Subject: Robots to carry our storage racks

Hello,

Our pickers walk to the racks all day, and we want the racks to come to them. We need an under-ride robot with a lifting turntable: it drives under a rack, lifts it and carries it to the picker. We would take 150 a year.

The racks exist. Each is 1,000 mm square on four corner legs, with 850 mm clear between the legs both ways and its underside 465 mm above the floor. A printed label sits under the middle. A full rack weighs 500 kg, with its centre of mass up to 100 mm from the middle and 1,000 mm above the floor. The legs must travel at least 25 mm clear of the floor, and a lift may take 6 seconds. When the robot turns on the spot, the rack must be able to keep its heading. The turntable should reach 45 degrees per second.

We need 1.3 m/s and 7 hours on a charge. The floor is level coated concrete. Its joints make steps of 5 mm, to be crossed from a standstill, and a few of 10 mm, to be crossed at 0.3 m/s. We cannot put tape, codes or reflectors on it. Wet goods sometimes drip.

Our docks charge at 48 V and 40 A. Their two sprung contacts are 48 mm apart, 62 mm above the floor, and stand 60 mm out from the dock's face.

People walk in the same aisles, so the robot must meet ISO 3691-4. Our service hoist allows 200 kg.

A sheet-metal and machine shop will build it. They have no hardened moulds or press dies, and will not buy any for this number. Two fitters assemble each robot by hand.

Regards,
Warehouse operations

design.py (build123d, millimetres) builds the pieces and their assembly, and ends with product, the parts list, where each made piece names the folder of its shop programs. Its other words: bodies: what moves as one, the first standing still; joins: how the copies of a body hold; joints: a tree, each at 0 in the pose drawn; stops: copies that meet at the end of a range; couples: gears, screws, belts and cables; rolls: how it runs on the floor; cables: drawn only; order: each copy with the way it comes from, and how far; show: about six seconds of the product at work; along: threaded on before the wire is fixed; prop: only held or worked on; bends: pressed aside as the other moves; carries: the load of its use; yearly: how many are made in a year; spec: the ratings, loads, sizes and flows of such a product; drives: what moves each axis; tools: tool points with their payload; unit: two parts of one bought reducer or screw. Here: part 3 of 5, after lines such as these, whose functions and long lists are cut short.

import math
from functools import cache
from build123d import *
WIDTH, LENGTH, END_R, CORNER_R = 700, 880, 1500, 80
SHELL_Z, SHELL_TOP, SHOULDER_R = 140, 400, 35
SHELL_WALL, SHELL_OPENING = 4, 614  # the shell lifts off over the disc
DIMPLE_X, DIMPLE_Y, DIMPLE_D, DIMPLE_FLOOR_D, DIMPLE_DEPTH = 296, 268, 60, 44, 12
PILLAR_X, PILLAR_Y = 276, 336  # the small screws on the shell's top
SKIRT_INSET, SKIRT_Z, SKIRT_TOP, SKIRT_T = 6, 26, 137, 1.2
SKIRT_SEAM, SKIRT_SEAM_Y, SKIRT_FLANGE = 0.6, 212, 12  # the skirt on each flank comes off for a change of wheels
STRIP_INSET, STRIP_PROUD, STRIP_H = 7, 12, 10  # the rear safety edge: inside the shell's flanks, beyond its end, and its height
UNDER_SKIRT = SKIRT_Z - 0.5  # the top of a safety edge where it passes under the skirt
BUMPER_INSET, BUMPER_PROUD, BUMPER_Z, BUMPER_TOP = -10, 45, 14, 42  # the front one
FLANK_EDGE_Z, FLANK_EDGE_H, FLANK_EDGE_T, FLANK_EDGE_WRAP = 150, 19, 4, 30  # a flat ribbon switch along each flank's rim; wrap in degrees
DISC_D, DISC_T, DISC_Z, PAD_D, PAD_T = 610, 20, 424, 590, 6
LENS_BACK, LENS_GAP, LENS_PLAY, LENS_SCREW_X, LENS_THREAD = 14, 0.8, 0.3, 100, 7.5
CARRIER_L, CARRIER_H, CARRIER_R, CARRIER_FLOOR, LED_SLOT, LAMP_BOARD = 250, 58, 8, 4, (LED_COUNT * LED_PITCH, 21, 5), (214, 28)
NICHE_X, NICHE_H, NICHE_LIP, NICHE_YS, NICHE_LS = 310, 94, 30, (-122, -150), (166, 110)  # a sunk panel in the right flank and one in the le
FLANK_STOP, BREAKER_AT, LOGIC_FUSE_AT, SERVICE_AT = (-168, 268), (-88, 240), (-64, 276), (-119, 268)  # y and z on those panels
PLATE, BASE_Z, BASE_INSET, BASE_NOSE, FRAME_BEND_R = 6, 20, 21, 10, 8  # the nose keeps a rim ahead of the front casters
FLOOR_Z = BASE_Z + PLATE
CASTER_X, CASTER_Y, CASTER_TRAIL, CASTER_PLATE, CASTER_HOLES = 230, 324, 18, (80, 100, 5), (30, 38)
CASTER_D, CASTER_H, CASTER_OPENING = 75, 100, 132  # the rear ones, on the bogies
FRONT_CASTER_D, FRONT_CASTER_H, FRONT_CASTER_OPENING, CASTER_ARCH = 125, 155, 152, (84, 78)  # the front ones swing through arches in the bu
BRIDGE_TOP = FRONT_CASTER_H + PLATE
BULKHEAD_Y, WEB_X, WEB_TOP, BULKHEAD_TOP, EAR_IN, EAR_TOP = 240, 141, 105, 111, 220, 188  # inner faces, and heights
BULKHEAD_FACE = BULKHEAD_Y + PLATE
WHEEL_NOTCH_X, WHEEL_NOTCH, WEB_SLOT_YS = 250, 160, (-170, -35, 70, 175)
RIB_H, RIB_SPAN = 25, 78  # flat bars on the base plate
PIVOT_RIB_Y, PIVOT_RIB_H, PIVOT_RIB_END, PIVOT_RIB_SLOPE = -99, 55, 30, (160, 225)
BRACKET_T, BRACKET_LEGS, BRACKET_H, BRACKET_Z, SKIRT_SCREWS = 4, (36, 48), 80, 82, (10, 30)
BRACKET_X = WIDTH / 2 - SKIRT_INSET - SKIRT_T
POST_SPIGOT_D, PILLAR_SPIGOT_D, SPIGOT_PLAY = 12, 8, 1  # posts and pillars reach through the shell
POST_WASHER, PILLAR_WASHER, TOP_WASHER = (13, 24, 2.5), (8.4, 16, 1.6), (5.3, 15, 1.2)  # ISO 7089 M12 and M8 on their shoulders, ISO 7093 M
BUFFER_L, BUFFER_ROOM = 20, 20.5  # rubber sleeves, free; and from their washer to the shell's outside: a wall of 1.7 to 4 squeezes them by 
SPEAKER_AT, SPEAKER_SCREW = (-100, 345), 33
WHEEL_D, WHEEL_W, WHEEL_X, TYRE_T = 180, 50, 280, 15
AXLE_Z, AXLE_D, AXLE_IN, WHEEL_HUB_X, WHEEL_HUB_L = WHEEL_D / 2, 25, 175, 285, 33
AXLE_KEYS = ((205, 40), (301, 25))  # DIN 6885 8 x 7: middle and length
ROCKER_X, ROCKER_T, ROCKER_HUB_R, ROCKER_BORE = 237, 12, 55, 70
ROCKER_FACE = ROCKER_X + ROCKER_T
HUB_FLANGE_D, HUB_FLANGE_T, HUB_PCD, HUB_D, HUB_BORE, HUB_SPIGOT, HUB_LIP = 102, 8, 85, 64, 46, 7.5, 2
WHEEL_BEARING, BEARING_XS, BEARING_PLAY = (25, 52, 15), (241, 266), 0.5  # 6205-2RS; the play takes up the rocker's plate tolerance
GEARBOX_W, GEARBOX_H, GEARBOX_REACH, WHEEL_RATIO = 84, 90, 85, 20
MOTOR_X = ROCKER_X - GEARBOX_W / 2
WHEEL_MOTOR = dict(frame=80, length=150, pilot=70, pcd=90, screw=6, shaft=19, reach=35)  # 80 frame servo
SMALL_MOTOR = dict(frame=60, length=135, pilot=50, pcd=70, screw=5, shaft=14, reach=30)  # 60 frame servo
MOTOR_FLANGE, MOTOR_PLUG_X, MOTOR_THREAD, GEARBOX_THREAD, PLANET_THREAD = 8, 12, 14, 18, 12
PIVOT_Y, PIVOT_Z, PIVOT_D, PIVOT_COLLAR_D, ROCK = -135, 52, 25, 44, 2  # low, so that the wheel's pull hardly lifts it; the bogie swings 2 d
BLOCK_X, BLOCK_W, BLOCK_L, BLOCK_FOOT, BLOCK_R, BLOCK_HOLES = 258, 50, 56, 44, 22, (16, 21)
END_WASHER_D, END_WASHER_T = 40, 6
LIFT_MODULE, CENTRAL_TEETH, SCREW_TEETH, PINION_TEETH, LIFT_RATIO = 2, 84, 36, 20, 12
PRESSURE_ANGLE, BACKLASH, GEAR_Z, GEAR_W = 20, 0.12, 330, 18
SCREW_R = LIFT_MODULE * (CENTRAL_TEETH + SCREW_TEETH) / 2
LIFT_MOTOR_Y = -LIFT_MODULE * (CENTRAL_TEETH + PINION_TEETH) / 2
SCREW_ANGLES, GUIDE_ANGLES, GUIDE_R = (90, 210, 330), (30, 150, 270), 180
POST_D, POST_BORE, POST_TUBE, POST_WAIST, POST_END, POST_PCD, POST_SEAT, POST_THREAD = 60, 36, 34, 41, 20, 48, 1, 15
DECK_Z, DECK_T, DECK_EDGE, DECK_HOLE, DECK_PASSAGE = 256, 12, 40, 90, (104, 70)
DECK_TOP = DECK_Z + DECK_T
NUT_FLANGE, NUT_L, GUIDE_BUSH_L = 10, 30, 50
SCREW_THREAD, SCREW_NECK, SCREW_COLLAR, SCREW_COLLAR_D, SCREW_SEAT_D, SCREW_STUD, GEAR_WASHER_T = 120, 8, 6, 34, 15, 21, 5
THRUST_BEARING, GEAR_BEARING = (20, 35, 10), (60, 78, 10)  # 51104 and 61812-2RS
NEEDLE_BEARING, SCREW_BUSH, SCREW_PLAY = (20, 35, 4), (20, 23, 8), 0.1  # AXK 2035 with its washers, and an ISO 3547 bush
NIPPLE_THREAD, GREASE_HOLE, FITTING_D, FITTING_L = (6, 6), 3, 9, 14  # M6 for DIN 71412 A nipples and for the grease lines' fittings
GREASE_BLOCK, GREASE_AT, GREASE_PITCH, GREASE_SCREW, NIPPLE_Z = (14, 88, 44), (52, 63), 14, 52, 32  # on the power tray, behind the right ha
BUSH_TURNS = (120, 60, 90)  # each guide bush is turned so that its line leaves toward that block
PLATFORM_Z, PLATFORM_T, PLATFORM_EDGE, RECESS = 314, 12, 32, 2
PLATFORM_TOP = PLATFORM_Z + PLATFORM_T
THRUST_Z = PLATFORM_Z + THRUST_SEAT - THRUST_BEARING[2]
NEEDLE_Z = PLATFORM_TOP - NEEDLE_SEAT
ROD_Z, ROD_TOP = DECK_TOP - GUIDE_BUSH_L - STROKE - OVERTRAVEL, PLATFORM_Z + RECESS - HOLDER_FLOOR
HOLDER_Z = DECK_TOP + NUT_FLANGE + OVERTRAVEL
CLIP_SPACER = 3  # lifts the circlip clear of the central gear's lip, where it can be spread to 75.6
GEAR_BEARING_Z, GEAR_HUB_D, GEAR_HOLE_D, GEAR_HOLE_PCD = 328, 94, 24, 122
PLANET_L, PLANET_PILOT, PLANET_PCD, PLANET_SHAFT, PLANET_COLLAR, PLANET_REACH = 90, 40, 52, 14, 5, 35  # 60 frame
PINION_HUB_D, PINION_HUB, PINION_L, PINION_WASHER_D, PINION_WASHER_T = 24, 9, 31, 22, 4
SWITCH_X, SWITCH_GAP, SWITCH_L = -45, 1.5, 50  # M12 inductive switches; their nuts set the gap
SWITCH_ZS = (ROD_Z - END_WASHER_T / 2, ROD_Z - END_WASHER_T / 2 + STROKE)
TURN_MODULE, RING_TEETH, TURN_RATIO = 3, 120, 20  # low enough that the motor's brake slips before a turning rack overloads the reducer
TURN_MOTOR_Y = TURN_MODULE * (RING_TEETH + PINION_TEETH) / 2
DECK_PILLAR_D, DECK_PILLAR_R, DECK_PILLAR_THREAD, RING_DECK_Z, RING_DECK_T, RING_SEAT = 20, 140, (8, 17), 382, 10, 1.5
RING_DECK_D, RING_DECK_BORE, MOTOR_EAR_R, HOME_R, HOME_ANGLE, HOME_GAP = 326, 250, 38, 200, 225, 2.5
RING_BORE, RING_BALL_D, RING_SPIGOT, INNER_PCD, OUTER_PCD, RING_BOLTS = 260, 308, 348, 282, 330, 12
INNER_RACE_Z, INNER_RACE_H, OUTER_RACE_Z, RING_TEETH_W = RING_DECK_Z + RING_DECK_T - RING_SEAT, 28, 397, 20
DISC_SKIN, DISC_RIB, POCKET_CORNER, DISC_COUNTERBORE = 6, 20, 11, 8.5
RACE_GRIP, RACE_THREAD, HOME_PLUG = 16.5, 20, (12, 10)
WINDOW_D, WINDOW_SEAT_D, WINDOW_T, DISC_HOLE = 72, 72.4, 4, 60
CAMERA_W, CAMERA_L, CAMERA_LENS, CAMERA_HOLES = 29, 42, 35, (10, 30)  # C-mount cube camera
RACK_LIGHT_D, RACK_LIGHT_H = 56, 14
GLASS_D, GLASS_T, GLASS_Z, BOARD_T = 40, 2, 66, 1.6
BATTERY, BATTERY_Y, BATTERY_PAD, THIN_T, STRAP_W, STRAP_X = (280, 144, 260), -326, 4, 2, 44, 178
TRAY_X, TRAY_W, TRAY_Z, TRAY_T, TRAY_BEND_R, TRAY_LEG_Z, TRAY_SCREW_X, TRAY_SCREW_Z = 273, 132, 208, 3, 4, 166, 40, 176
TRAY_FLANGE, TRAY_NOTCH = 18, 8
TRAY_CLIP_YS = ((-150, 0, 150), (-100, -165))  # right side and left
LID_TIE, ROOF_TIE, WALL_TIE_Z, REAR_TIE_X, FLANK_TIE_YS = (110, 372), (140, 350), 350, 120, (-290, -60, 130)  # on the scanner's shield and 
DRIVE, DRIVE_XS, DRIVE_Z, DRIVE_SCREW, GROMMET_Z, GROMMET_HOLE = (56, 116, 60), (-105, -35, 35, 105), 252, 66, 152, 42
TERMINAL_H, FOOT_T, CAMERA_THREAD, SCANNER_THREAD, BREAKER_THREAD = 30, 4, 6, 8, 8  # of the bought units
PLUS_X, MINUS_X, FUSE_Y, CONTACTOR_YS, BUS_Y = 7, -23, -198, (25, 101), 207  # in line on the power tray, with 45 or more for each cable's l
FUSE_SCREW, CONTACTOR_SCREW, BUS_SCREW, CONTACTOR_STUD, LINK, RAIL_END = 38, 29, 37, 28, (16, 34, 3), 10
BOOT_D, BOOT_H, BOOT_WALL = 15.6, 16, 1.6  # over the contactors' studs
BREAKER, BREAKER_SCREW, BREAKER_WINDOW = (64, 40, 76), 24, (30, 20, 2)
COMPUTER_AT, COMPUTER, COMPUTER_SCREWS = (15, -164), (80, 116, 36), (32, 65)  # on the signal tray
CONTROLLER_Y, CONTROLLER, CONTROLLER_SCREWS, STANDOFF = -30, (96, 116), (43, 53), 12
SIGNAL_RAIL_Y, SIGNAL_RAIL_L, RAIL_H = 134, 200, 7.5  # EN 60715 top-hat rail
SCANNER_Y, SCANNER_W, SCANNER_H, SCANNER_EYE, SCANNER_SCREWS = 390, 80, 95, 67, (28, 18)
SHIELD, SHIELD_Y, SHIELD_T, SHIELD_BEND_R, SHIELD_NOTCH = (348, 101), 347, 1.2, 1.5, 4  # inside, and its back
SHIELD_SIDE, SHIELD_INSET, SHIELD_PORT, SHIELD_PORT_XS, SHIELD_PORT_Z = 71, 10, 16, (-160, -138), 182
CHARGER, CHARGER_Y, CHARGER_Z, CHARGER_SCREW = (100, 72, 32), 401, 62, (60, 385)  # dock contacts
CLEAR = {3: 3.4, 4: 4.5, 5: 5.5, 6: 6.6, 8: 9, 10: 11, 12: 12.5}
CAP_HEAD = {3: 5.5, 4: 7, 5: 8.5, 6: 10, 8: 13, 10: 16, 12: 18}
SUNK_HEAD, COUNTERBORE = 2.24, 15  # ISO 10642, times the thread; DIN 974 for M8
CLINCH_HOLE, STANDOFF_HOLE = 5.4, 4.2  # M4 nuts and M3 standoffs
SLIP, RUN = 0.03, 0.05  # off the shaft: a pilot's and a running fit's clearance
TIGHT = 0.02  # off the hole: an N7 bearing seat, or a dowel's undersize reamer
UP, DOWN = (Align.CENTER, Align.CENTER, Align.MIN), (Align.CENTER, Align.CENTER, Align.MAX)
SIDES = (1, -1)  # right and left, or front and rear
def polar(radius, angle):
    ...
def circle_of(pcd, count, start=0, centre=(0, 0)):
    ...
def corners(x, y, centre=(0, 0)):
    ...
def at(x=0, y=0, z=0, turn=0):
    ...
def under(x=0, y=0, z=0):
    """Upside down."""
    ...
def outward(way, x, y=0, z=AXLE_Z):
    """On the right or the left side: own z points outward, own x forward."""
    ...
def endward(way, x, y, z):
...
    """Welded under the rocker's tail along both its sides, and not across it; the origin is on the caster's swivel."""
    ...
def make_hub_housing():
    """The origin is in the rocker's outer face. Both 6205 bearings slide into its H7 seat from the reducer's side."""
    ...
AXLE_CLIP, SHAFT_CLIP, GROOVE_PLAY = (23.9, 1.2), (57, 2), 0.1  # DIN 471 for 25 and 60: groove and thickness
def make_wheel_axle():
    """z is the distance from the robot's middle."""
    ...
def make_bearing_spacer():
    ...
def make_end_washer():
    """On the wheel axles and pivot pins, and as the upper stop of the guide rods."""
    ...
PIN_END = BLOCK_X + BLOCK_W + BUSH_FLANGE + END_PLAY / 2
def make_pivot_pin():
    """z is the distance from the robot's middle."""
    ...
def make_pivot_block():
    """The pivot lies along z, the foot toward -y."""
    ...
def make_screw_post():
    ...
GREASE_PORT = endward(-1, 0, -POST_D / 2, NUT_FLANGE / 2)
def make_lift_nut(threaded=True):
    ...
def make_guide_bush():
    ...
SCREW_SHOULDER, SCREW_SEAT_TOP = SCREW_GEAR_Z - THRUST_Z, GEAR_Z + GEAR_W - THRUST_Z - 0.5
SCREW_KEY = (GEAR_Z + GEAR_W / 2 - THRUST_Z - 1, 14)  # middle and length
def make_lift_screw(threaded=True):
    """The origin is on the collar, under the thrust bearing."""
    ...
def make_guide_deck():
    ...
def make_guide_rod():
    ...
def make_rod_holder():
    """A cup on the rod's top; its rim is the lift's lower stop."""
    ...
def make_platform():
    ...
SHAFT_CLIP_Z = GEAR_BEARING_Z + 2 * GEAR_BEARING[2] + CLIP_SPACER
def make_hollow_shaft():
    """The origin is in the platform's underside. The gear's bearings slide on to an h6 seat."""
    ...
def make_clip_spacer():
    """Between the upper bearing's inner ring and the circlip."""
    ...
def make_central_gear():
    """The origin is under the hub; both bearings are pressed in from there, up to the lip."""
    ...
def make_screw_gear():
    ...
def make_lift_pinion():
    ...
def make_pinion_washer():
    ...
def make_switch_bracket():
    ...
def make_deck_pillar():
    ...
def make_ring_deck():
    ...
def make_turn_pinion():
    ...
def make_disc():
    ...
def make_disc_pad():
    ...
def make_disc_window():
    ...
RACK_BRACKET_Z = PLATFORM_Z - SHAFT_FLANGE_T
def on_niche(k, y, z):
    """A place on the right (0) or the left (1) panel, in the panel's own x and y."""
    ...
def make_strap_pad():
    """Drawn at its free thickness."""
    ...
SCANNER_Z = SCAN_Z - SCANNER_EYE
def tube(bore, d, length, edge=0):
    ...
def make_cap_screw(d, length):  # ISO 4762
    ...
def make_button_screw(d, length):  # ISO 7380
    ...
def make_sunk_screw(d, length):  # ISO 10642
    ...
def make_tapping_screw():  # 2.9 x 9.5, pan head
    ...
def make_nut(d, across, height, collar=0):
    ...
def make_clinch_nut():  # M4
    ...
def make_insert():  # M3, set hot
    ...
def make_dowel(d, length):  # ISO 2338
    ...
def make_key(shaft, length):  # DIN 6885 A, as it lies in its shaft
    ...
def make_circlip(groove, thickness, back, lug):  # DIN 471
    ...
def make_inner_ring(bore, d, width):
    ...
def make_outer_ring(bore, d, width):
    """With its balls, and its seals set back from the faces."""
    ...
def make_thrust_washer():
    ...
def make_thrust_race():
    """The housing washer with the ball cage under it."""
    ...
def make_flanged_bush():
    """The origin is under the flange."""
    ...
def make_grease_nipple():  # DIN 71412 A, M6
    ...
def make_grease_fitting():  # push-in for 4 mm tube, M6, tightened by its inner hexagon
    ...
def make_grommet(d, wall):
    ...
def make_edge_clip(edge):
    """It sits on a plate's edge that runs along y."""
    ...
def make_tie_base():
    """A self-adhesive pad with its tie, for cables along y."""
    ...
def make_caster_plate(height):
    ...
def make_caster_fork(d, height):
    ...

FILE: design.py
def make_caster_wheels(d):
    """Two wheels on one axle, along z."""
    half = [(12, 5.6), (d, 5.6, 2), (d, 23, 2), (d - 20, 23), (d - 23, 20), (22, 20), (20, 23), (0, 23)]
    with BuildPart() as wheels:
        revolved(*half, *[(p[0], -p[1], *p[2:]) for p in half[::-1]])
    return wheels.part


def make_wheel_core():
    """z is the distance from the robot's middle."""
    rim, inner, outer, end = WHEEL_D - 2 * TYRE_T, WHEEL_X - WHEEL_W / 2, WHEEL_X + WHEEL_W / 2, WHEEL_HUB_X + WHEEL_HUB_L
    with BuildPart() as core:
        revolved((AXLE_D, WHEEL_HUB_X, 0.8), (46, WHEEL_HUB_X), (50, 288), (rim - 10, 288), (rim - 10, inner), (rim, inner), (rim, outer), (rim - 10, outer),
                 (rim - 10, 296), (50, 296), (46, end), (AXLE_D, end, 0.8))
        with Locations((0, 0, outer)), PolarLocations(47, 6):
            hole(26, WHEEL_W)
        keyway(AXLE_D, WHEEL_HUB_X, WHEEL_HUB_L)
    return core.part


def make_tyre():
    with BuildPart() as tyre:
        Cylinder(WHEEL_D / 2, WHEEL_W)
        fillet(tyre.edges().filter_by(GeomType.CIRCLE), 4)
        Hole(WHEEL_D / 2 - TYRE_T)
    return tyre.part


def motor_plugs(frame, length, **_):
    """Where the power and the encoder cable leave, rearward."""
    return (MOTOR_PLUG_X, frame / 2 + 8, -54), (-MOTOR_PLUG_X, frame / 2 + 8, 26 - length)


def rotor_section(frame, length, shaft, gap=0):
    """From the rear: encoder disc, brake disc and magnet core on one shaft."""
    points = [(0, 8 - length - gap), (shaft + 2 * gap, 8 - length - gap)]
    for d, start, end in ((0.55 * frame, -0.9 * length, 2 - 0.9 * length), (0.65 * frame, -0.72 * length, 5 - 0.72 * length), (0.52 * frame, -0.5 * length, -24)):
        points += [(shaft + 2 * gap, start - gap), (d + 2 * gap, start - gap), (d + 2 * gap, end + gap), (shaft + 2 * gap, end + gap)]
    return points


def make_motor(frame, length, pilot, pcd, screw, shaft, reach):
    """Flange, stator, brake and encoder cap; the origin is in the mounting face."""
    with BuildPart() as motor:
        with BuildSketch():
            RectangleRounded(frame, frame, 5)
            with Locations(circle_of(pcd, 4, 45)):
                Circle(CLEAR[screw] / 2, mode=Mode.SUBTRACT)
        extrude(amount=-MOTOR_FLANGE)
        for start, end, less in ((MOTOR_FLANGE, 0.55 * length, 0), (0.55 * length, 0.82 * length, 1.5), (0.82 * length, length, 4)):
            with BuildSketch(Plane.XY.offset(-start)):
                Rectangle(frame - less, frame - less)
                Rectangle(*[pcd - CAP_HEAD[screw] - 1 - less] * 2, rotation=45, mode=Mode.INTERSECT)
            extrude(amount=start - end)
        pin(0, 0, 0, pilot, 3)
        for x, y, z in motor_plugs(frame, length):
            block(x / 2, y - 7, z + 4, (MOTOR_PLUG_X + 8, 6, 20))
            block(x, y - 1, z, (16, 16, 26))
        revolved(*rotor_section(frame, length, shaft, 0.2), (shaft + 0.4, 3), (0, 3), mode=Mode.SUBTRACT)
    return motor.part


def make_motor_shaft(frame, length, shaft, reach, **_):
    with BuildPart() as rotor:
        revolved(*rotor_section(frame, length, shaft), (shaft, reach, 1), (0, reach))
        keyseat(shaft, reach - 12, 20, Mode.ADD)
    return rotor.part


def motor_seat(pilot, pcd, screw, shaft, reach, **_):
    """A reducer's recess and threads for its motor, and the seat of its input bearing, down from the current location."""
    hole(pilot, 4, lead_in=0.5)
    with Locations((0, 0, -reach - 2.9)):
        hole(shaft + 22.2, 8.2)
    with Locations(circle_of(pcd, 4, 45)):
        hole(screw, MOTOR_THREAD)


def make_coupling(shaft, reach, length):
    """A reducer's keyed input, with its bearing; the origin is in the motor's mounting face."""
    with BuildPart() as coupling:
        revolved((shaft, 5, 0.5), (shaft + 14, 5), (shaft + 14, length), (0, length), (0, reach + 1), (shaft, reach + 1))
        pin(0, 0, reach + 3, shaft + 22, 8)
        keyway(shaft, 5, reach - 4)
    return coupling.part


GEARBOX_INPUT = Plane((GEARBOX_REACH, 0, -GEARBOX_W / 2), x_dir=(0, 1, 0), z_dir=(1, 0, 0)).location


def make_wheel_reducer():
    """The origin is on the output axis, in the face against the rocker; the motor comes on along x."""
    with BuildPart() as case:
        with BuildSketch():
            RectangleRounded(GEARBOX_H, GEARBOX_H, 8)
        extrude(amount=-GEARBOX_W)
        with Locations(GEARBOX_INPUT):
            Cylinder(36, GEARBOX_REACH - GEARBOX_H / 2, align=DOWN)
            Box(WHEEL_MOTOR["frame"], WHEEL_MOTOR["frame"], 16, align=DOWN)
            motor_seat(**WHEEL_MOTOR)
            hole(WHEEL_MOTOR["shaft"] + 14.2, GEARBOX_REACH)
        pilot = BEARING_XS[0] - BEARING_PLAY - ROCKER_X
        revolved((46, 0), (ROCKER_BORE, 0), (ROCKER_BORE, pilot, 0.5), (46, pilot))
        hole(40.2, GEARBOX_W)
        pin(0, 0, -GEARBOX_W + 14.8, 74.4, 9.4, Mode.SUBTRACT)
        with Locations(HUB_HOLES):
            hole(8, GEARBOX_THREAD)
    return case.part


def make_wheel_reducer_output():
    with BuildPart() as output:
        revolved((AXLE_D, -GEARBOX_W), (40, -GEARBOX_W), (40, 0), (AXLE_D, 0, 0.8))
        revolved((40, 15 - GEARBOX_W), (74, 15 - GEARBOX_W), (74, 24 - GEARBOX_W, 5), (40, 24 - GEARBOX_W))  # the crown wheel
        keyway(AXLE_D, -GEARBOX_W, GEARBOX_W)
    return output.part


def make_planetary():
    """The origin is in the output face."""
    frame = SMALL_MOTOR["frame"]
    with BuildPart() as case:
        revolved((0, -60), (frame, -60), (frame, 0, 1), (PLANET_PILOT, 0), (PLANET_PILOT, 3, 0.5), (0, 3))
        with BuildSketch(Plane.XY.offset(-PLANET_L)):
            RectangleRounded(frame, frame, 5)
        extrude(amount=PLANET_L - 60)
        with Locations(under(z=-PLANET_L)):
            motor_seat(**SMALL_MOTOR)
            hole(PLANET_SHAFT + 14.2, PLANET_L - 5)
        pin(0, 0, -5, 17.2, 8, Mode.SUBTRACT)
        with Locations(circle_of(PLANET_PCD, 4, 45)):
            hole(5, PLANET_THREAD)
    return case.part


def make_planetary_output():
    with BuildPart() as output:
        revolved((0, -45), (28, -45), (28, -5.1), (17, -5.1), (17, PLANET_COLLAR), (PLANET_SHAFT, PLANET_COLLAR), (PLANET_SHAFT, PLANET_REACH, 0.5), (0, PLANET_REACH))
        keyseat(PLANET_SHAFT, 19, 22, Mode.ADD)
        with Locations((0, 0, PLANET_REACH)):
            hole(5, PLANET_THREAD + 1)
    return output.part


OUTER_RACE_H = DISC_Z + RECESS - OUTER_RACE_Z
BALL_D, BALL_Z = 10, 408

def make_inner_race():
    with BuildPart() as race:
        revolved((RING_BORE, 0, 1), (RING_BALL_D - 0.1, 0, 0.5), (RING_BALL_D - 0.1, INNER_RACE_H, 1), (RING_BORE, INNER_RACE_H, 1))
        with Locations((0, 0, BALL_Z - INNER_RACE_Z)):
            Torus(RING_BALL_D / 2, BALL_D / 2)
        with Locations([(x, y, INNER_RACE_H) for x, y in INNER_BOLTS]):
            CounterBoreHole(CLEAR[8] / 2, COUNTERBORE / 2, INNER_RACE_H - RACE_GRIP)
    return race.part


def make_outer_race():
    with BuildPart() as race:
        toothed(TURN_MODULE, RING_TEETH, 0, RING_TEETH_W)
        revolved((0, RING_TEETH_W), (RING_SPIGOT - 0.1, RING_TEETH_W), (RING_SPIGOT - 0.1, OUTER_RACE_H, 0.8), (0, OUTER_RACE_H))
        with Locations((0, 0, OUTER_RACE_H)):
            hole(RING_BALL_D + 0.1, OUTER_RACE_H)
            with Locations(OUTER_BOLTS):
                hole(8, RACE_THREAD)
        with Locations((0, 0, BALL_Z - OUTER_RACE_Z)):
            Torus(RING_BALL_D / 2, (BALL_D + RUN) / 2, mode=Mode.SUBTRACT)
    return race.part


def safety_edge(inset, proud, z, top, nose=0):
    """A rubber safety edge, bonded to the base plate's rim from wheel to wheel round one end, where it stands proud of the shell."""
    with BuildPart() as edge:
        with BuildSketch(Plane.XY.offset(z)):
            with Locations((0, proud + inset)):
                add(plan(inset))
        extrude(amount=top - z)
        fillet(edge.edges().group_by(Axis.Z)[0], 4)
        for seat, seat_z, ahead in ((BASE_INSET + 6, z, nose), (BASE_INSET, BASE_Z, nose), (SKIRT_INSET - 0.5, UNDER_SKIRT, 0)):
            with BuildSketch(Plane.XY.offset(seat_z)):
                with Locations((0, ahead)):
                    add(plan(seat))
            extrude(amount=top, mode=Mode.SUBTRACT)
        block(0, 0, UNDER_SKIRT, (2 * WIDTH, 2 * SKIRT_SEAM_Y, top), Mode.SUBTRACT)
        split(bisect_by=Plane.XZ.offset(-WHEEL_NOTCH / 2), keep=Keep.BOTTOM)
    return edge.part


def make_contact_strip():
    # Its underside is level with the base plate's, and clears the floor when the body rocks back on to the rockers' stops
    return safety_edge(STRIP_INSET, STRIP_PROUD, BASE_Z, BASE_Z + STRIP_H)


def make_front_bumper():
    return safety_edge(BUMPER_INSET, BUMPER_PROUD, BUMPER_Z, BUMPER_TOP, BASE_NOSE)


def make_flank_edge():
    """Guards a turn on the spot. It is bonded to the shell from where the front bumper ends into the rear corner, whence the contact strip stands proud."""
    corner = (WIDTH / 2 - CORNER_R, END_R - LENGTH / 2 - math.sqrt((END_R - CORNER_R) ** 2 - (WIDTH / 2 - CORNER_R) ** 2))
    wall = END_R - shell_radius(FLANK_EDGE_Z)
    with BuildPart() as edge:
        extrude(plan(wall - FLANK_EDGE_T), amount=FLANK_EDGE_H / 2, both=True)
        fillet(edge.edges().group_by(Axis.Z)[0] + edge.edges().group_by(Axis.Z)[-1], 3)
        extrude(plan(wall), amount=FLANK_EDGE_H, both=True, mode=Mode.SUBTRACT)
        with BuildSketch() as run:
            beyond = tuple(Vector(corner) + Vector(polar(2 * CORNER_R, -FLANK_EDGE_WRAP)))[:2]
            Polygon(corner, beyond, (beyond[0], WHEEL_NOTCH / 2), (corner[0], WHEEL_NOTCH / 2), align=None)
        extrude(run.sketch, amount=FLANK_EDGE_H, both=True, mode=Mode.INTERSECT)
    return edge.part


# ================================================================ Bought units: electrics
BATTERY_STUDS = {"plus": (70, 48), "minus": (115, 48), "charge plus": (70, -48), "charge minus": (115, -48)}
BATTERY_PLUGS = {"bus": (-100, 48), "on and off": (-124, 48)}


def make_battery():
    with BuildPart() as battery:
        with BuildSketch():
            RectangleRounded(*BATTERY[:2], 6)
        extrude(amount=BATTERY[2])
        for x, y in BATTERY_STUDS.values():
            pin(x, y, BATTERY[2], 18, 6)
            pin(x, y, BATTERY[2] + 6, 8, 12)
        for x, y in BATTERY_PLUGS.values():
            pin(x, y, BATTERY[2], 16, 12)
        for way in SIDES:  # handles
            block(-10, way * 48, BATTERY[2], (120, 12, 34))
            block(-10, way * 48, BATTERY[2], (104, 12, 26), Mode.SUBTRACT)
    return battery.part


DRIVE_PORTS = {"plus": (12, 46), "minus": (-12, 46), "bus in": (12, 28), "bus out": (-12, 28), "stop in": (12, 10), "stop out": (-12, 10), "speed": (0, -8)}  # on its front
MOTOR_PORTS, MOTOR_PORT_Z = {"motor": -12, "encoder": 12}, 38  # under it


def make_servo_drive():
    """Its back lies on z = 0, and y is up."""
    wide, high, deep = DRIVE
    with BuildPart() as drive:
        with BuildSketch():
            RectangleRounded(wide, 2 * DRIVE_SCREW + 14, 3)
            with Locations([(0, way * DRIVE_SCREW) for way in SIDES]):
                Circle(CLEAR[4] / 2, mode=Mode.SUBTRACT)
        extrude(amount=FOOT_T)
        block(0, 0, 0, DRIVE)
        with Locations((0, -34, deep)), GridLocations(0, 8, 1, 4):
            Box(wide - 20, 3, 2, mode=Mode.SUBTRACT)
        for x, y in DRIVE_PORTS.values():
            block(x, y, deep, (14, 10, 6))
        for x in MOTOR_PORTS.values():
            block(x, -high / 2 - 3, MOTOR_PORT_Z - 7, (14, 6, 14))
    return drive.part


def mounting_foot(length, width, turn=0):
    """A flange with two M4 holes, this far apart."""
    with BuildSketch() as foot:
        SlotCenterToCenter(length, width, rotation=turn)
        with Locations(circle_of(length, 2, turn)):
            Circle(CLEAR[4] / 2, mode=Mode.SUBTRACT)
    extrude(foot.sketch, amount=FOOT_T)


FUSE_STUD, STUD_Z, BUS = 25, TERMINAL_H - 6, (60, 66, 44)


def make_fuse_holder():
    with BuildPart() as holder:
        mounting_foot(2 * FUSE_SCREW, 14, 90)
        block(0, 0, 0, (22, 64, STUD_Z))
        block(0, 0, STUD_Z, (18, 30, 12))
        for way in SIDES:
            pin(0, way * FUSE_STUD, STUD_Z, 8, 14)
    return holder.part


def make_contactor():
    with BuildPart() as contactor:
        mounting_foot(2 * CONTACTOR_SCREW, 12)
        block(0, 0, 0, (42, 68, STUD_Z))
        pin(0, 0, 0, 40, 58)
        block(0, 0, 58, (12, 8, 6))
        for way in SIDES:
            pin(0, way * CONTACTOR_STUD, STUD_Z, 6, 14)
    return contactor.part


def stud_boot(seat, studs):
    """A soft cap over nuts and lugs that lie this far above the origin; it grips the studs' tips."""
    span = studs[0][1] - studs[-1][1]
    with BuildPart() as boot:
        for less, low, high, mode in ((0, seat, BOOT_H, Mode.ADD), (2 * BOOT_WALL, seat, BOOT_H - 5, Mode.SUBTRACT)):
            with BuildSketch(Plane.XY.offset(low)):
                RectangleRounded(BOOT_D - less, BOOT_D - less + span, (BOOT_D - less) / 2 - 0.5)
            extrude(amount=high - low, mode=mode)
        for x, y in studs:
            pin(x, y, seat, 6 - 0.1, BOOT_H - 2 - seat, Mode.SUBTRACT)
        block(-BOOT_D / 2, 0, seat, (BOOT_D / 2, 4, BOOT_H - 5 - seat), Mode.SUBTRACT)  # for a precharge lead
        if not span:
            block(0, BOOT_D / 2, seat, (9, BOOT_D / 2, BOOT_H - 5), Mode.SUBTRACT)  # for the cable
    return boot.part


def make_stud_boot():
    return stud_boot(0, [(0, 0)])


def make_link_boot():
    return stud_boot(LINK[2], LINK_STUDS)


GREASE_INLETS = [outward(1, GREASE_BLOCK[0] / 2, y, NIPPLE_Z) for y in GREASE_YS]
GREASE_OUTLETS = [at(0, y, GREASE_BLOCK[2]) for y in GREASE_YS]


def make_grease_block():
    """Six separate ways, each from a nipple in its face to a line on its top."""
    with BuildPart() as manifold:
        mounting_foot(2 * GREASE_SCREW, 12, 90)
        Box(*GREASE_BLOCK, align=UP)
        for ports, deep in ((GREASE_INLETS, GREASE_BLOCK[0] / 2), (GREASE_OUTLETS, GREASE_BLOCK[2] - NIPPLE_Z)):
            with Locations(ports):
                hole(*NIPPLE_THREAD)
                hole(GREASE_HOLE, deep + GREASE_HOLE)
    return manifold.part


def make_module(size):
    """A potted block on two feet."""
    with BuildPart() as module:
        mounting_foot(size[1] + 14, 12, 90)
        Box(*size, align=UP)
    return module.part


BUS_POLE, BUS_WAYS = (PLUS_X - MINUS_X) / 2, (-21, -7, 7, 21)


def make_distribution_block():
    with BuildPart() as bus:
        mounting_foot(2 * BUS_SCREW, 12)
        Box(*BUS, align=UP)
        with Locations([(way * BUS_POLE, y, BUS[2]) for way in SIDES for y in BUS_WAYS]):
            hole(6, 3)
    return bus.part


def make_rail(length):
    """EN 60715 top-hat rail along x."""
    half = [(13.5, 0), (13.5, RAIL_H - 1), (17.5, RAIL_H - 1), (17.5, RAIL_H), (12.5, RAIL_H), (12.5, 1)]
    with BuildPart() as rail:
        with BuildSketch(Plane.YZ):
            Polygon(*half, *[(-y, z) for y, z in half[::-1]], align=None)
        extrude(amount=length / 2, both=True)
        with Locations(circle_of(length - 2 * RAIL_END, 2)):
            Hole(CLEAR[4] / 2)
    return rail.part


def rail_unit(wide, *steps):
    """A housing that snaps on the rail, which runs along x; each step is (length across the rail, height above the tray)."""
    for long, high in steps:
        block(0, 0, RAIL_H - 3, (wide, long, high - RAIL_H + 3))
    block(0, 0, RAIL_H - 1, (wide, 35, 1), Mode.SUBTRACT)
    block(0, 0, 0, (wide, 34, RAIL_H), Mode.SUBTRACT)


def make_breaker():
    """The origin is in the face behind the panel, under the handle; its terminals are in its ends."""
    with BuildPart() as breaker:
        with Locations((0, -4)):
            Box(*BREAKER, align=DOWN)
        block(0, 0, 0, (BREAKER_WINDOW[0] - 4, BREAKER_WINDOW[1] - 4, 9))
        block(0, 3, 9, (22, 6, 13))
        with Locations((0, 3, 16)):  # for a padlock
            Cylinder(3, 6, rotation=(90, 0, 0), mode=Mode.SUBTRACT)
        with Locations(circle_of(2 * BREAKER_SCREW, 2)):
            hole(4, BREAKER_THREAD)
    return breaker.part


RELAY_H, RELAY_PITCH, TERMINALS_H, CONVERTER_H, SOCKET_H, PLUG_H = 66, 7, 52, 62, 45, 35
SPEED_SOCKETS = [(11, 44), (-11, 36)]  # in the relay's inner end: along the rail, and height


def make_safety_relay():
    with BuildPart() as relay:
        rail_unit(45, (96, RELAY_H), (44, RELAY_H + 8))
        with Locations((0, 0, RELAY_H)), GridLocations(RELAY_PITCH, 70, 6, 2):
            hole(5, 2)
        for along, z in SPEED_SOCKETS:
            block(along, -48, z - 6, (14, 8, 12), Mode.SUBTRACT)
    return relay.part


def make_terminals():
    with BuildPart() as terminals:
        rail_unit(36, (70, TERMINALS_H))
        with Locations((0, 0, TERMINALS_H)), GridLocations(12, 44, 3, 2):
            hole(5, 2)
    return terminals.part


def make_converter():
    with BuildPart() as converter:
        rail_unit(54, (92, CONVERTER_H), (46, CONVERTER_H + 12))
        with Locations((0, 0, CONVERTER_H + 12)), GridLocations(6, 0, 7, 1):
            Box(2, 34, 2, mode=Mode.SUBTRACT)
    return converter.part


def make_shell_socket():
    with BuildPart() as socket:
        rail_unit(24, (92, 28), (60, SOCKET_H))
        block(0, 0, SOCKET_H - 12, (16, 50, 12), Mode.SUBTRACT)
        block(7, 15, SOCKET_H - 12, (2, 3, 12))  # the key
    return socket.part


def make_shell_plug():
    with BuildPart() as plug:
        block(0, 0, -12, (16, 50 + 2 * TIGHT, 12))  # its sprung contacts grip
        block(7, 15, -12, (2, 3.2, 12), Mode.SUBTRACT)
        block(0, 0, 0, (22, 58, PLUG_H))
    return plug.part


COMPUTER_PORTS = {name: (28, 45 - 15 * k) for k, name in enumerate(("service", "rack camera", "controller", "floor camera", "supply", "scanner", "speaker"))}
ANTENNA_AT = (-20, -45)


def make_computer():
    wide, long, high = COMPUTER
    with BuildPart() as computer:
        with BuildSketch():
            RectangleRounded(wide, 2 * COMPUTER_SCREWS[1] + 12, 4)
            with Locations(corners(*COMPUTER_SCREWS)):
                Circle(CLEAR[4] / 2, mode=Mode.SUBTRACT)
        extrude(amount=FOOT_T)
        Box(*COMPUTER, align=UP)
        with Locations([(way * wide / 2, 0, z) for way in SIDES for z in range(10, high - 4, 6)]):  # cooling ribs
            Box(10, long - 12, 3, mode=Mode.SUBTRACT)
        for x, y in COMPUTER_PORTS.values():
            block(x, y, high, (14, 12, 6))
        pin(*ANTENNA_AT, high, 6.35, 7)
    return computer.part


def make_antenna():
    with BuildPart() as antenna:
        revolved((6.35, 0), (10, 0), (10, 22), (7, 100, 2), (0, 100), (0, 8), (6.35, 8))
    return antenna.part


def make_camera():
    """The lens looks along +z from the origin."""
    with BuildPart() as camera:
        Box(CAMERA_W, CAMERA_W, CAMERA_L, align=DOWN)
        chamfer(camera.edges().filter_by(Axis.Z), 2)
        revolved((0, 0), (25, 0), (25, 6), (29, 6), (29, CAMERA_LENS, 1), (22, CAMERA_LENS), (18, CAMERA_LENS - 3), (0, CAMERA_LENS - 3))
        with Locations([outward(1, CAMERA_W / 2, 0, -z) for z in CAMERA_HOLES]):
            hole(3, CAMERA_THREAD)
    return camera.part


LIGHT_SCREW = outward(1, 6, CAMERA_W / 2 + 6, -RACK_LIGHT_H - 5)


def make_rack_light():
    """A ring of LEDs on a slit collar for the lens; the origin is in its bright face."""
    with BuildPart() as light:
        revolved((CAMERA_W, -RACK_LIGHT_H - 9, 0.5), (CAMERA_W + 6, -RACK_LIGHT_H - 9), (CAMERA_W + 6, -RACK_LIGHT_H), (RACK_LIGHT_D, -RACK_LIGHT_H, 1), (RACK_LIGHT_D, 0),
                 (RACK_LIGHT_D - 4, 0), (RACK_LIGHT_D - 4, -2), (CAMERA_W + 4, -2), (CAMERA_W + 4, 0), (CAMERA_W, 0))
        block(0, CAMERA_W / 2 + 5, -RACK_LIGHT_H - 9, (12, 10, 8))
        block(0, RACK_LIGHT_D / 2, -RACK_LIGHT_H - 9, (1.5, RACK_LIGHT_D, RACK_LIGHT_H + 9), Mode.SUBTRACT)
        with Locations(LIGHT_SCREW):
            hole(3, 12)
            hole(CLEAR[3], 6)
    return light.part


def make_glass():
    with BuildPart() as glass:
        Cylinder(GLASS_D / 2, GLASS_T, align=UP)
    return glass.part


def make_scanner():
    with BuildPart() as scanner:
        with BuildSketch():
            RectangleRounded(SCANNER_W, SCANNER_W, 5)
        extrude(amount=46)
        revolved((0, 46), (74, 46), (60, SCANNER_H - 8), (68, SCANNER_H - 8), (68, SCANNER_H, 2), (0, SCANNER_H))
        with Locations([under(x, y) for x, y in corners(*SCANNER_SCREWS)]):
            hole(5, SCANNER_THREAD)
    return scanner.part


def make_charging_block():
    """The origin is on the base plate, under its middle."""
    wide, deep, high = CHARGER
    middle = CHARGER_Z - FLOOR_Z
    with BuildPart() as charger:
        with BuildSketch():
            with Locations((0, CHARGER_SCREW[1] - CHARGER_Y)):
                RectangleRounded(wide + 40, 40, 4)
            with Locations([(x, y - CHARGER_Y) for x, y in CHARGER_HOLES]):
                Circle(CLEAR[6] / 2, mode=Mode.SUBTRACT)
        extrude(amount=6)
        block(0, CHARGER_SCREW[1] - CHARGER_Y, 0, (wide, 40, middle))
        with BuildSketch(Plane.XZ.offset(deep / 2)):
            with Locations((0, middle)):
                RectangleRounded(wide, high, 3)
        extrude(amount=2 - deep)
        for way in SIDES:
            block(way * 24, deep / 2 - 1, middle - 10, (36, 2, 20))
    return charger.part


def make_speaker():
    with BuildPart() as speaker:
        mounting_foot(2 * SPEAKER_SCREW, 12, 90)
        revolved((0, 0), (54, 0), (54, 12), (34, 26), (34, 34), (0, 34))
        revolved((0, 0), (46, 0), (12, 10), (0, 10), mode=Mode.SUBTRACT)
    return speaker.part


def make_proximity_switch():
    """M12 x 1; the sensing face is at the origin and looks along +z."""
    with BuildPart() as switch:
        revolved((0, -SWITCH_L), (9, -SWITCH_L), (10.5, 8 - SWITCH_L), (12, 8 - SWITCH_L), (12, 0, 0.6), (0, 0))
    return switch.part


BUTTON_DEPTH = 48


def panel_button(*head):
    """The origin is in the panel's outer face."""
    with BuildPart() as button:
        revolved((0, -BUTTON_DEPTH), (19, -BUTTON_DEPTH), (19, -16), (22, -16), (22, 0), *head)
    return button.part


def make_stop_button():
    return panel_button((30, 0), (30, 9), (24, 9), (24, 16), (40, 16), (40, 26, 4), (0, 26))


def make_push_button():
    return panel_button((28, 0), (28, 4, 1.5), (19, 4), (19, 3), (0, 3))


def make_logic_fuse():
    return panel_button((26, 0), (26, 4), (16, 4), (16, 16, 1), (0, 16))


def make_service_socket():
    """With its cap on."""
    return panel_button((28, 0), (28, 3), (25, 3), (25, 12, 1.5), (0, 12))


def make_bundle(length, depth, height):
    """Flat cartons under two straps."""
    with BuildPart() as bundle:
        Box(length - 6, depth - 6, height, align=UP)
        with Locations([(0, 0, z) for z in range(0, height - 1, 14)]):
            Box(length, depth, 11, align=UP)
        with Locations([(way * 0.36 * length, 0) for way in SIDES]):
            Box(10, depth + 2, height, align=UP)
    return bundle.part


# ================================================================ Where the units stand
CASTERS = corners(CASTER_X, CASTER_Y)
CASTER_BOLTS, PAD_BOLTS = ([p for centre in pair for p in corners(*CASTER_HOLES, centre)] for pair in (CASTERS[:2], CASTERS[2:]))
WHEEL_MOTORS = [endward(-1, way * MOTOR_X, GEARBOX_REACH, AXLE_Z) for way in SIDES]
PLANETARIES = [at(0, LIFT_MOTOR_Y, PLATFORM_Z), at(0, TURN_MOTOR_Y, RING_DECK_Z)]
SMALL_MOTORS = [place * at(z=-PLANET_L, turn=turn) for place, turn in zip(PLANETARIES, (-90, 90))]
PINIONS = [place * at(turn=turn) for place, turn in zip(PLANETARIES, (0, 180 / PINION_TEETH))]
LIFT_SCREWS = [at(x, y, THRUST_Z, angle) for (x, y), angle in zip(SCREWS_AT, SCREW_ANGLES)]
END_WASHERS = [*[outward(way, WHEEL_HUB_X + WHEEL_HUB_L) for way in SIDES], *[outward(way, PIN_END, PIVOT_Y, PIVOT_Z) for way in SIDES], *[under(x, y, ROD_Z) for x, y in GUIDES_AT]]
SWITCHES = [*[outward(1, -END_WASHER_D / 2 - SWITCH_GAP, -GUIDE_R, z) for z in SWITCH_ZS], at(*HOME_AT, DISC_Z - HOME_GAP)]
SKIRT_BRACKETS = [Plane((way * BRACKET_X, end * BULKHEAD_Y, BRACKET_Z), x_dir=(-way, 0, 0), z_dir=(0, 0, way * end)).location for end in SIDES for way in SIDES]
SKIRT_SCREWS_AT = [outward(way, WIDTH / 2 - SKIRT_INSET, y, z) for way in SIDES for end in SIDES for y, z in corners(*SKIRT_SCREWS, (end * SKIRT_SEAM_Y, BRACKET_Z))]
LIFT_NUTS = [place * at(z=DECK_TOP - THRUST_Z) for place in LIFT_SCREWS]
GUIDE_BUSHES = [at(x, y, DECK_TOP, angle) for (x, y), angle in zip(GUIDES_AT, BUSH_TURNS)]
LIFTING_POSTS, SHELL_PILLARS = ([at(x, y, BRIDGE_TOP) for x, y in corners(*spot)] for spot in ((DIMPLE_X, DIMPLE_Y), (PILLAR_X, PILLAR_Y)))
POST_SEATS, PILLAR_SEATS = ([place * at(z=top - BUFFER_ROOM - BRIDGE_TOP) for place in places] for places, top in ((LIFTING_POSTS, SHELL_TOP - DIMPLE_DEPTH), (SHELL_PILLARS, SHELL_TOP)))
TRAY_CLIPS = [at(way * (TRAY_X - (TRAY_W - TRAY_T) / 2), y, TRAY_Z - TRAY_FLANGE, 90 - 90 * way) * under() for way, ys in zip(SIDES, TRAY_CLIP_YS) for y in ys]
SHIELD_AT = endward(1, 0, SHIELD_Y, SCANNER_Z + SHIELD[1] / 2)
POWER, SIGNAL = at(TRAY_X, 0, TRAY_Z), at(-TRAY_X, 0, TRAY_Z)
GREASE_BLOCK_AT = POWER * at(*GREASE_AT)
GREASE_FITTINGS = [place * GREASE_PORT for place in LIFT_NUTS + GUIDE_BUSHES] + [GREASE_BLOCK_AT * place for place in GREASE_OUTLETS]
DRIVES = [endward(1, x, BULKHEAD_FACE + PLATE, DRIVE_Z) for x in DRIVE_XS]
LAMP_BOARDS = [place * at(z=-LENS_BACK - CARRIER_FLOOR - BOARD_T, turn=turn) for place, turn in zip(LAMPS, (0, 180))]
CONTROLLER_AT = SIGNAL * at(0, CONTROLLER_Y, STANDOFF - TRAY_T)
DISC_TOP = DISC_Z + DISC_T
PANEL_NUT_Z = -SHELL_WALL - 5.1
NICHES = [on_side(way, NICHE_X, y, NICHE_Z) for way, y in zip(SIDES, NICHE_YS)]
NICHE_UNITS = [NICHES[k] * at(*on_niche(k, *place), TRAY_T) for k, place in ((0, FLANK_STOP), (1, FLANK_STOP), (0, LOGIC_FUSE_AT), (1, SERVICE_AT))]
BREAKER_PLACE = NICHES[0] * at(*on_niche(0, *BREAKER_AT))
LID_TIES = [at(way * LID_TIE[0], LID_TIE[1], SCANNER_Z + SHIELD[1] + SHIELD_T, 90) for way in SIDES]
ROOF_TIES = [under(way * ROOF_TIE[0], ROOF_TIE[1], SHELL_TOP - SHELL_WALL) * at(turn=90) for way in SIDES]
WALL_TIES = [*[on_end(-1, way * REAR_TIE_X, WALL_TIE_Z) * under(z=-SHELL_WALL - 0.04) * at(turn=90) for way in SIDES],
             *[on_flank(-1, y, WALL_TIE_Z) * under(z=-SHELL_WALL) * at(turn=90) for y in FLANK_TIE_YS]]

if __name__ == "__main__":
    cap, button, sunk = make_cap_screw, make_button_screw, make_sunk_screw
    side_web, rear_bridge, skirt_bracket, side_skirt, caster_pad = make_side_web(), make_rear_bridge(), make_skirt_bracket(), make_side_skirt(), make_caster_pad()
    caster_plate, caster_fork, caster_wheels = make_caster_plate(CASTER_H), make_caster_fork(CASTER_D, CASTER_H), make_caster_wheels(CASTER_D)
    front_plate, front_fork, front_wheels = make_caster_plate(FRONT_CASTER_H), make_caster_fork(FRONT_CASTER_D, FRONT_CASTER_H), make_caster_wheels(FRONT_CASTER_D)
    rocker, hub_housing, axle, bearing_spacer = make_rocker(), make_hub_housing(), make_wheel_axle(), make_bearing_spacer()
    wheel_inner, wheel_outer, gear_inner, gear_outer = (make(*size) for size in (WHEEL_BEARING, GEAR_BEARING) for make in (make_inner_ring, make_outer_ring))
    wheel_core, tyre, end_washer, axle_clip = make_wheel_core(), make_tyre(), make_end_washer(), make_circlip(*AXLE_CLIP, 3, 4.4)
    reducer_key, wheel_key, gear_key = *(make_key(AXLE_D, length) for _, length in AXLE_KEYS), make_key(SCREW_SEAT_D, SCREW_KEY[1])
    wheel_reducer, wheel_output = make_wheel_reducer(), make_wheel_reducer_output()
    wheel_input = make_coupling(WHEEL_MOTOR["shaft"], WHEEL_MOTOR["reach"], GEARBOX_REACH - 20.5)
    wheel_motor, wheel_rotor, small_motor, small_rotor = (make(**size) for size in (WHEEL_MOTOR, SMALL_MOTOR) for make in (make_motor, make_motor_shaft))
    pivot_pin, pivot_block, pivot_bush, block_dowel = make_pivot_pin(), make_pivot_block(), make_flanged_bush(), make_dowel(6, 16)
    screw_post, lift_nut, lift_screw, screw_gear = make_screw_post(), make_lift_nut(), make_lift_screw(), make_screw_gear()
    thrust_washer, thrust_race, screw_bush = make_thrust_washer(), make_thrust_race(), tube(SCREW_BUSH[0], SCREW_BUSH[1] + 2 * TIGHT, SCREW_BUSH[2], 0.3)
    needle_bearing, grease_nipple, grease_fitting = tube(*NEEDLE_BEARING, 0.2), make_grease_nipple(), make_grease_fitting()
    guide_bush, guide_rod, rod_holder, deck_pillar = make_guide_bush(), make_guide_rod(), make_rod_holder(), make_deck_pillar()
    planetary, planetary_output, pinion_washer = make_planetary(), make_planetary_output(), make_pinion_washer()
    planetary_input = make_coupling(SMALL_MOTOR["shaft"], SMALL_MOTOR["reach"], PLANET_L - 45.5)
    lifting_post, shell_pillar, post_washer, pillar_washer = make_lifting_post(), make_shell_pillar(), tube(*POST_WASHER), tube(*PILLAR_WASHER)
    post_buffer, pillar_buffer = (tube(bore, d, BUFFER_L) for bore, d in ((POST_SPIGOT_D, POST_WASHER[1]), (PILLAR_SPIGOT_D, PILLAR_WASHER[1])))  # drawn at their free length
    flank_edge, lamp_bond, boot = make_flank_edge(), make_lamp_bond(), make_stud_boot()
    tab, hatch, insert, stud_nut = make_tab(), make_hatch(), make_insert(), make_nut(6, 10, 5.2)
    lens, lamp_carrier, lamp_board, stop_button, push_button = make_lens(), make_lamp_carrier(), make_lamp_board(), make_stop_button(), make_push_button()
    camera, switch, servo_drive, contactor, grommet = make_camera(), make_proximity_switch(), make_servo_drive(), make_contactor(), make_grommet(GROMMET_HOLE, PLATE)
    cross_rib, skirt_stay, strap_pad = make_cross_rib(), make_skirt_stay(), make_strap_pad()

    tie_base, tray_clip, shield_grommet = make_tie_base(), make_edge_clip(TRAY_T), make_grommet(SHIELD_PORT, SHIELD_T)
    clinch_nut, standoff, tapping_screw, panel_nut = make_clinch_nut(), tube(3, STANDOFF_HOLE, STANDOFF), make_tapping_screw(), tube(22, 29, 5, 0.5)
    washer_12, shell_washer, top_washer = tube(13, 35, GEAR_WASHER_T), tube(8.4, 24, 2), tube(*TOP_WASHER)
    locknut_8, locknut_12, thin_nut = make_nut(8, 13, 6.8, 2.4), make_nut(12, 18, 10.8, 3.6), make_nut(12, 18, 6)

    assembly = Compound(children=[
        at(z=BASE_Z) * make_base_plate(),  # Base plate-1
        endward(1, 0, BULKHEAD_Y, FLOOR_Z) * make_bulkhead(),  # Bulkhead-1
        endward(-1, 0, -BULKHEAD_Y, FLOOR_Z) * make_rear_bulkhead(),  # Rear bulkhead-1
        *[outward(1, x, 0, FLOOR_Z) * side_web for x in (WEB_X, -WEB_X - PLATE)],  # Side web
        at(*CASTERS[0]) * make_caster_bridge(),  # Caster bridge-1
        at(*CASTERS[1], turn=180) * make_mirrored_bridge(),  # Mirrored bridge-1
        *[at(way * CASTER_X, -BRIDGE_Y, turn=90 - 90 * way) * rear_bridge for way in SIDES],  # Rear bridge
        endward(1, 0, PIVOT_RIB_Y - PLATE / 2, FLOOR_Z) * make_pivot_rib(),  # Pivot rib-1
        *[endward(1, 0, SCREW_R + (way * RIB_SPAN - PLATE) / 2, FLOOR_Z) * cross_rib for way in SIDES],  # Cross rib
        *[place * skirt_bracket for place in SKIRT_BRACKETS],  # Skirt bracket
        *[place * skirt_stay for place in SKIRT_STAYS],  # Skirt stay
        *[at(x, y) * front_plate for x, y in CASTERS[:2]],  # Front caster plate
        *[at(x, y) * front_fork for x, y in CASTERS[:2]],  # Front caster fork
        *[outward(1, x, y - CASTER_TRAIL, FRONT_CASTER_D / 2) * front_wheels for x, y in CASTERS[:2]],  # Front caster wheels
        *[at(x, y) * caster_plate for x, y in CASTERS[2:]],  # Caster plate
        *[at(x, y) * caster_fork for x, y in CASTERS[2:]],  # Caster fork
        *[outward(1, x, y - CASTER_TRAIL, CASTER_D / 2) * caster_wheels for x, y in CASTERS[2:]],  # Caster wheels
        *[under(x, y, FRONT_CASTER_H - CASTER_PLATE[2]) * cap(8, 25) for x, y in CASTER_BOLTS],  # Caster screw
        *[at(x, y, BRIDGE_TOP) * locknut_8 for x, y in CASTER_BOLTS],  # Caster nut
        *[under(x, y, CASTER_H - CASTER_PLATE[2]) * cap(8, 16) for x, y in PAD_BOLTS],  # Pad screw

        *[outward(1, x) * rocker for x in (ROCKER_X, -ROCKER_FACE)],  # Rocker
        *[at(way * CASTER_X, -CASTER_Y, CASTER_H, 90 - 90 * way) * caster_pad for way in SIDES],  # Caster pad
        *[outward(way, ROCKER_FACE) * hub_housing for way in SIDES],  # Hub housing
        *[outward(way, ROCKER_FACE + HUB_FLANGE_T) * at(x, y) * cap(8, 35) for way in SIDES for x, y in HUB_HOLES],  # Hub screw
        *[outward(way, x) * wheel_outer for way in SIDES for x in BEARING_XS],  # Wheel bearing outer
        *[outward(way, x) * wheel_inner for way in SIDES for x in BEARING_XS],  # Wheel bearing inner
        *[outward(way, BEARING_XS[0] + WHEEL_BEARING[2]) * bearing_spacer for way in SIDES],  # Bearing spacer
        *[outward(way, 0) * axle for way in SIDES],  # Wheel axle
        *[outward(way, BEARING_XS[0] - AXLE_CLIP[1]) * axle_clip for way in SIDES],  # Axle circlip
        *[outward(way, AXLE_KEYS[0][0]) * reducer_key for way in SIDES],  # Reducer key
        *[outward(way, AXLE_KEYS[1][0]) * wheel_key for way in SIDES],  # Wheel key
        *[outward(way, 0) * wheel_core for way in SIDES],  # Wheel core
        *[outward(way, WHEEL_X) * tyre for way in SIDES],  # Tyre
        *[place * end_washer for place in END_WASHERS],  # End washer
        *[place * at(z=END_WASHER_T) * sunk(8, 20) for place in END_WASHERS],  # End screw
        *[outward(way, ROCKER_X) * wheel_reducer for way in SIDES],  # Wheel reducer
        *[outward(way, ROCKER_X) * wheel_output for way in SIDES],  # Wheel reducer output
        *[place * wheel_input for place in WHEEL_MOTORS],  # Wheel reducer input
        *[place * wheel_motor for place in WHEEL_MOTORS],  # Wheel motor
        *[place * wheel_rotor for place in WHEEL_MOTORS],  # Wheel motor shaft
        *[place * under(x, y, -MOTOR_FLANGE) * cap(6, 20) for place in WHEEL_MOTORS for x, y in circle_of(WHEEL_MOTOR["pcd"], 4, 45)],  # Wheel motor screw
        *[outward(way, 0, PIVOT_Y, PIVOT_Z) * pivot_pin for way in SIDES],  # Pivot pin
        *[outward(-way, -ROCKER_X, PIVOT_Y, PIVOT_Z) * washer_12 for way in SIDES],  # Pivot washer
        *[outward(-way, GEAR_WASHER_T - ROCKER_X, PIVOT_Y, PIVOT_Z) * cap(12, 30) for way in SIDES],  # Pivot screw
        *[outward(1, x, y, PIVOT_Z) * pivot_block for x, y in BLOCKS_AT],  # Pivot block
        *[outward(way, way * x + BLOCK_W / 2, y, PIVOT_Z) * pivot_bush for x, y in BLOCKS_AT for way in SIDES],  # Pivot bush
        *[at(x, y, FLOOR_Z + BLOCK_FOOT) * cap(6, 50) for x, y in BLOCK_SCREWS],  # Block screw
        *[at(x, y, BASE_Z) * block_dowel for x, y in BLOCK_DOWELS],  # Block dowel

        *[place * at(z=FLOOR_Z - POST_SEAT - THRUST_Z) * screw_post for place in LIFT_SCREWS],  # Screw post
        *[under(x, y, BASE_Z) * sunk(6, 16) for x, y in POST_HOLES],  # Post screw
        at(z=DECK_Z) * make_guide_deck(),  # Guide deck-1
        *[place * lift_nut for place in LIFT_NUTS],  # Lift nut
        *[at(x, y, DECK_TOP + NUT_FLANGE) * cap(6, 35) for x, y in POST_HOLES],  # Nut screw
        *[place * guide_bush for place in GUIDE_BUSHES],  # Guide bush
        *[place * grease_fitting for place in GREASE_FITTINGS],  # Grease fitting
        GREASE_BLOCK_AT * make_grease_block(),  # Grease block-1
        *[GREASE_BLOCK_AT * place * grease_nipple for place in GREASE_INLETS],  # Grease nipple
        *[at(x, y, DECK_TOP + NUT_FLANGE) * cap(6, 20) for x, y in BUSH_HOLES],  # Bush screw
        *[place * lift_screw for place in LIFT_SCREWS],  # Lift screw
        *[place * thrust_washer for place in LIFT_SCREWS],  # Thrust washer
        *[place * thrust_race for place in LIFT_SCREWS],  # Thrust race
        *[place * at(z=SCREW_KEY[0]) * gear_key for place in LIFT_SCREWS],  # Gear key
        *[place * at(z=SCREW_SHOULDER) * screw_gear for place in LIFT_SCREWS],  # Screw gear
        *[at(x, y, GEAR_Z + GEAR_W) * washer_12 for x, y in SCREWS_AT],  # Gear washer
        *[at(x, y, GEAR_Z + GEAR_W + GEAR_WASHER_T) * locknut_12 for x, y in SCREWS_AT],  # Gear nut
        at(z=PLATFORM_Z) * make_platform(),  # Platform-1
        *[at(x, y, NEEDLE_Z - SCREW_BUSH[2] - 0.25) * screw_bush for x, y in SCREWS_AT],  # Screw bush
        *[at(x, y, NEEDLE_Z) * needle_bearing for x, y in SCREWS_AT],  # Needle bearing
        *[at(x, y, ROD_Z) * guide_rod for x, y in GUIDES_AT],  # Guide rod
        *[at(x, y, HOLDER_Z) * rod_holder for x, y in GUIDES_AT],  # Rod holder
        *[at(x, y, PLATFORM_TOP) * cap(10, 40) for x, y in GUIDES_AT],  # Rod screw
        at(z=PLATFORM_Z) * make_hollow_shaft(),  # Hollow shaft-1
        *[under(x, y, RACK_BRACKET_Z) * cap(6, 20) for x, y in SHAFT_HOLES],  # Shaft screw
        *[at(z=GEAR_BEARING_Z + k * GEAR_BEARING[2]) * gear_inner for k in range(2)],  # Gear bearing inner
        *[at(z=GEAR_BEARING_Z + k * GEAR_BEARING[2]) * gear_outer for k in range(2)],  # Gear bearing outer
        at(z=SHAFT_CLIP_Z) * make_circlip(*SHAFT_CLIP, 5.8, 7.4),  # Shaft circlip-1
        at(z=SHAFT_CLIP_Z - CLIP_SPACER) * make_clip_spacer(),  # Clip spacer-1
        at(z=GEAR_BEARING_Z, turn=180 / CENTRAL_TEETH) * make_central_gear(),  # Central gear-1
        PLANETARIES[0] * planetary,  # Lift reducer-1
        PINIONS[0] * planetary_output,  # Lift reducer output-1
        SMALL_MOTORS[0] * planetary_input,  # Lift reducer input-1
        PINIONS[0] * at(z=PLANET_COLLAR) * make_lift_pinion(),  # Lift pinion-1
        *[place * small_motor for place in SMALL_MOTORS],  # Platform motor
        *[place * small_rotor for place in SMALL_MOTORS],  # Platform motor shaft
        *[place * under(x, y, -MOTOR_FLANGE) * cap(5, 20) for place in SMALL_MOTORS for x, y in circle_of(SMALL_MOTOR["pcd"], 4, 45)],  # Platform motor screw
        *[at(x, y, z) * sunk(5, 20) for spots, z in ((LIFT_MOTOR_HOLES, PLATFORM_TOP), (TURN_MOTOR_HOLES, RING_DECK_Z + RING_DECK_T)) for x, y in spots],  # Reducer screw
        *[place * at(z=PLANET_COLLAR + PINION_L) * pinion_washer for place in PINIONS],  # Pinion washer
        *[place * at(z=PLANET_COLLAR + PINION_L + PINION_WASHER_T) * sunk(5, 16) for place in PINIONS],  # Pinion screw
        at(SWITCH_X, -GUIDE_R, FLOOR_Z) * make_switch_bracket(),  # Switch bracket-1
        *[at(x, y, FLOOR_Z + BRACKET_T) * cap(5, 10) for x, y in SWITCH_FOOT_HOLES + SCANNER_FOOT_HOLES],  # Bracket screw
        *[place * switch for place in SWITCHES],  # Proximity switch
        *[outward(way, way * SWITCH_X + (way < 0) * BRACKET_T, -GUIDE_R, z) * thin_nut for way in SIDES for z in SWITCH_ZS],  # Switch nut
        at(*HOME_AT, RING_DECK_Z + RING_DECK_T) * thin_nut,  # Switch nut-5

        *[at(x, y, PLATFORM_TOP - RECESS) * deck_pillar for x, y in DECK_PILLARS],  # Deck pillar
        *[under(x, y, PLATFORM_Z) * cap(8, 25) for x, y in DECK_PILLARS],  # Pillar foot screw
        at(z=RING_DECK_Z) * make_ring_deck(),  # Ring deck-1
        *[at(x, y, INNER_RACE_Z) * sunk(8, 20) for x, y in DECK_PILLARS],  # Pillar top screw
        PLANETARIES[1] * planetary,  # Turn reducer-1
        PINIONS[1] * planetary_output,  # Turn reducer output-1
        SMALL_MOTORS[1] * planetary_input,  # Turn reducer input-1
        PINIONS[1] * at(z=PLANET_COLLAR) * make_turn_pinion(),  # Turn pinion-1
        at(z=INNER_RACE_Z) * make_inner_race(),  # Inner race-1
        at(z=OUTER_RACE_Z) * make_outer_race(),  # Outer race-1
        *[at(x, y, INNER_RACE_Z + RACE_GRIP) * cap(8, 25) for x, y in INNER_BOLTS],  # Race screw
        at(z=DISC_Z) * make_disc(),  # Disc-1
        *[at(x, y, DISC_TOP - DISC_COUNTERBORE) * cap(8, 25) for x, y in OUTER_BOLTS],  # Disc screw
        at(z=DISC_TOP) * make_disc_pad(),  # Disc pad-1
        at(z=DISC_TOP - WINDOW_T) * make_disc_window(),  # Disc window-1
        at(*HOME_AT, DISC_Z) * make_dowel(*HOME_PLUG),  # Home plug-1
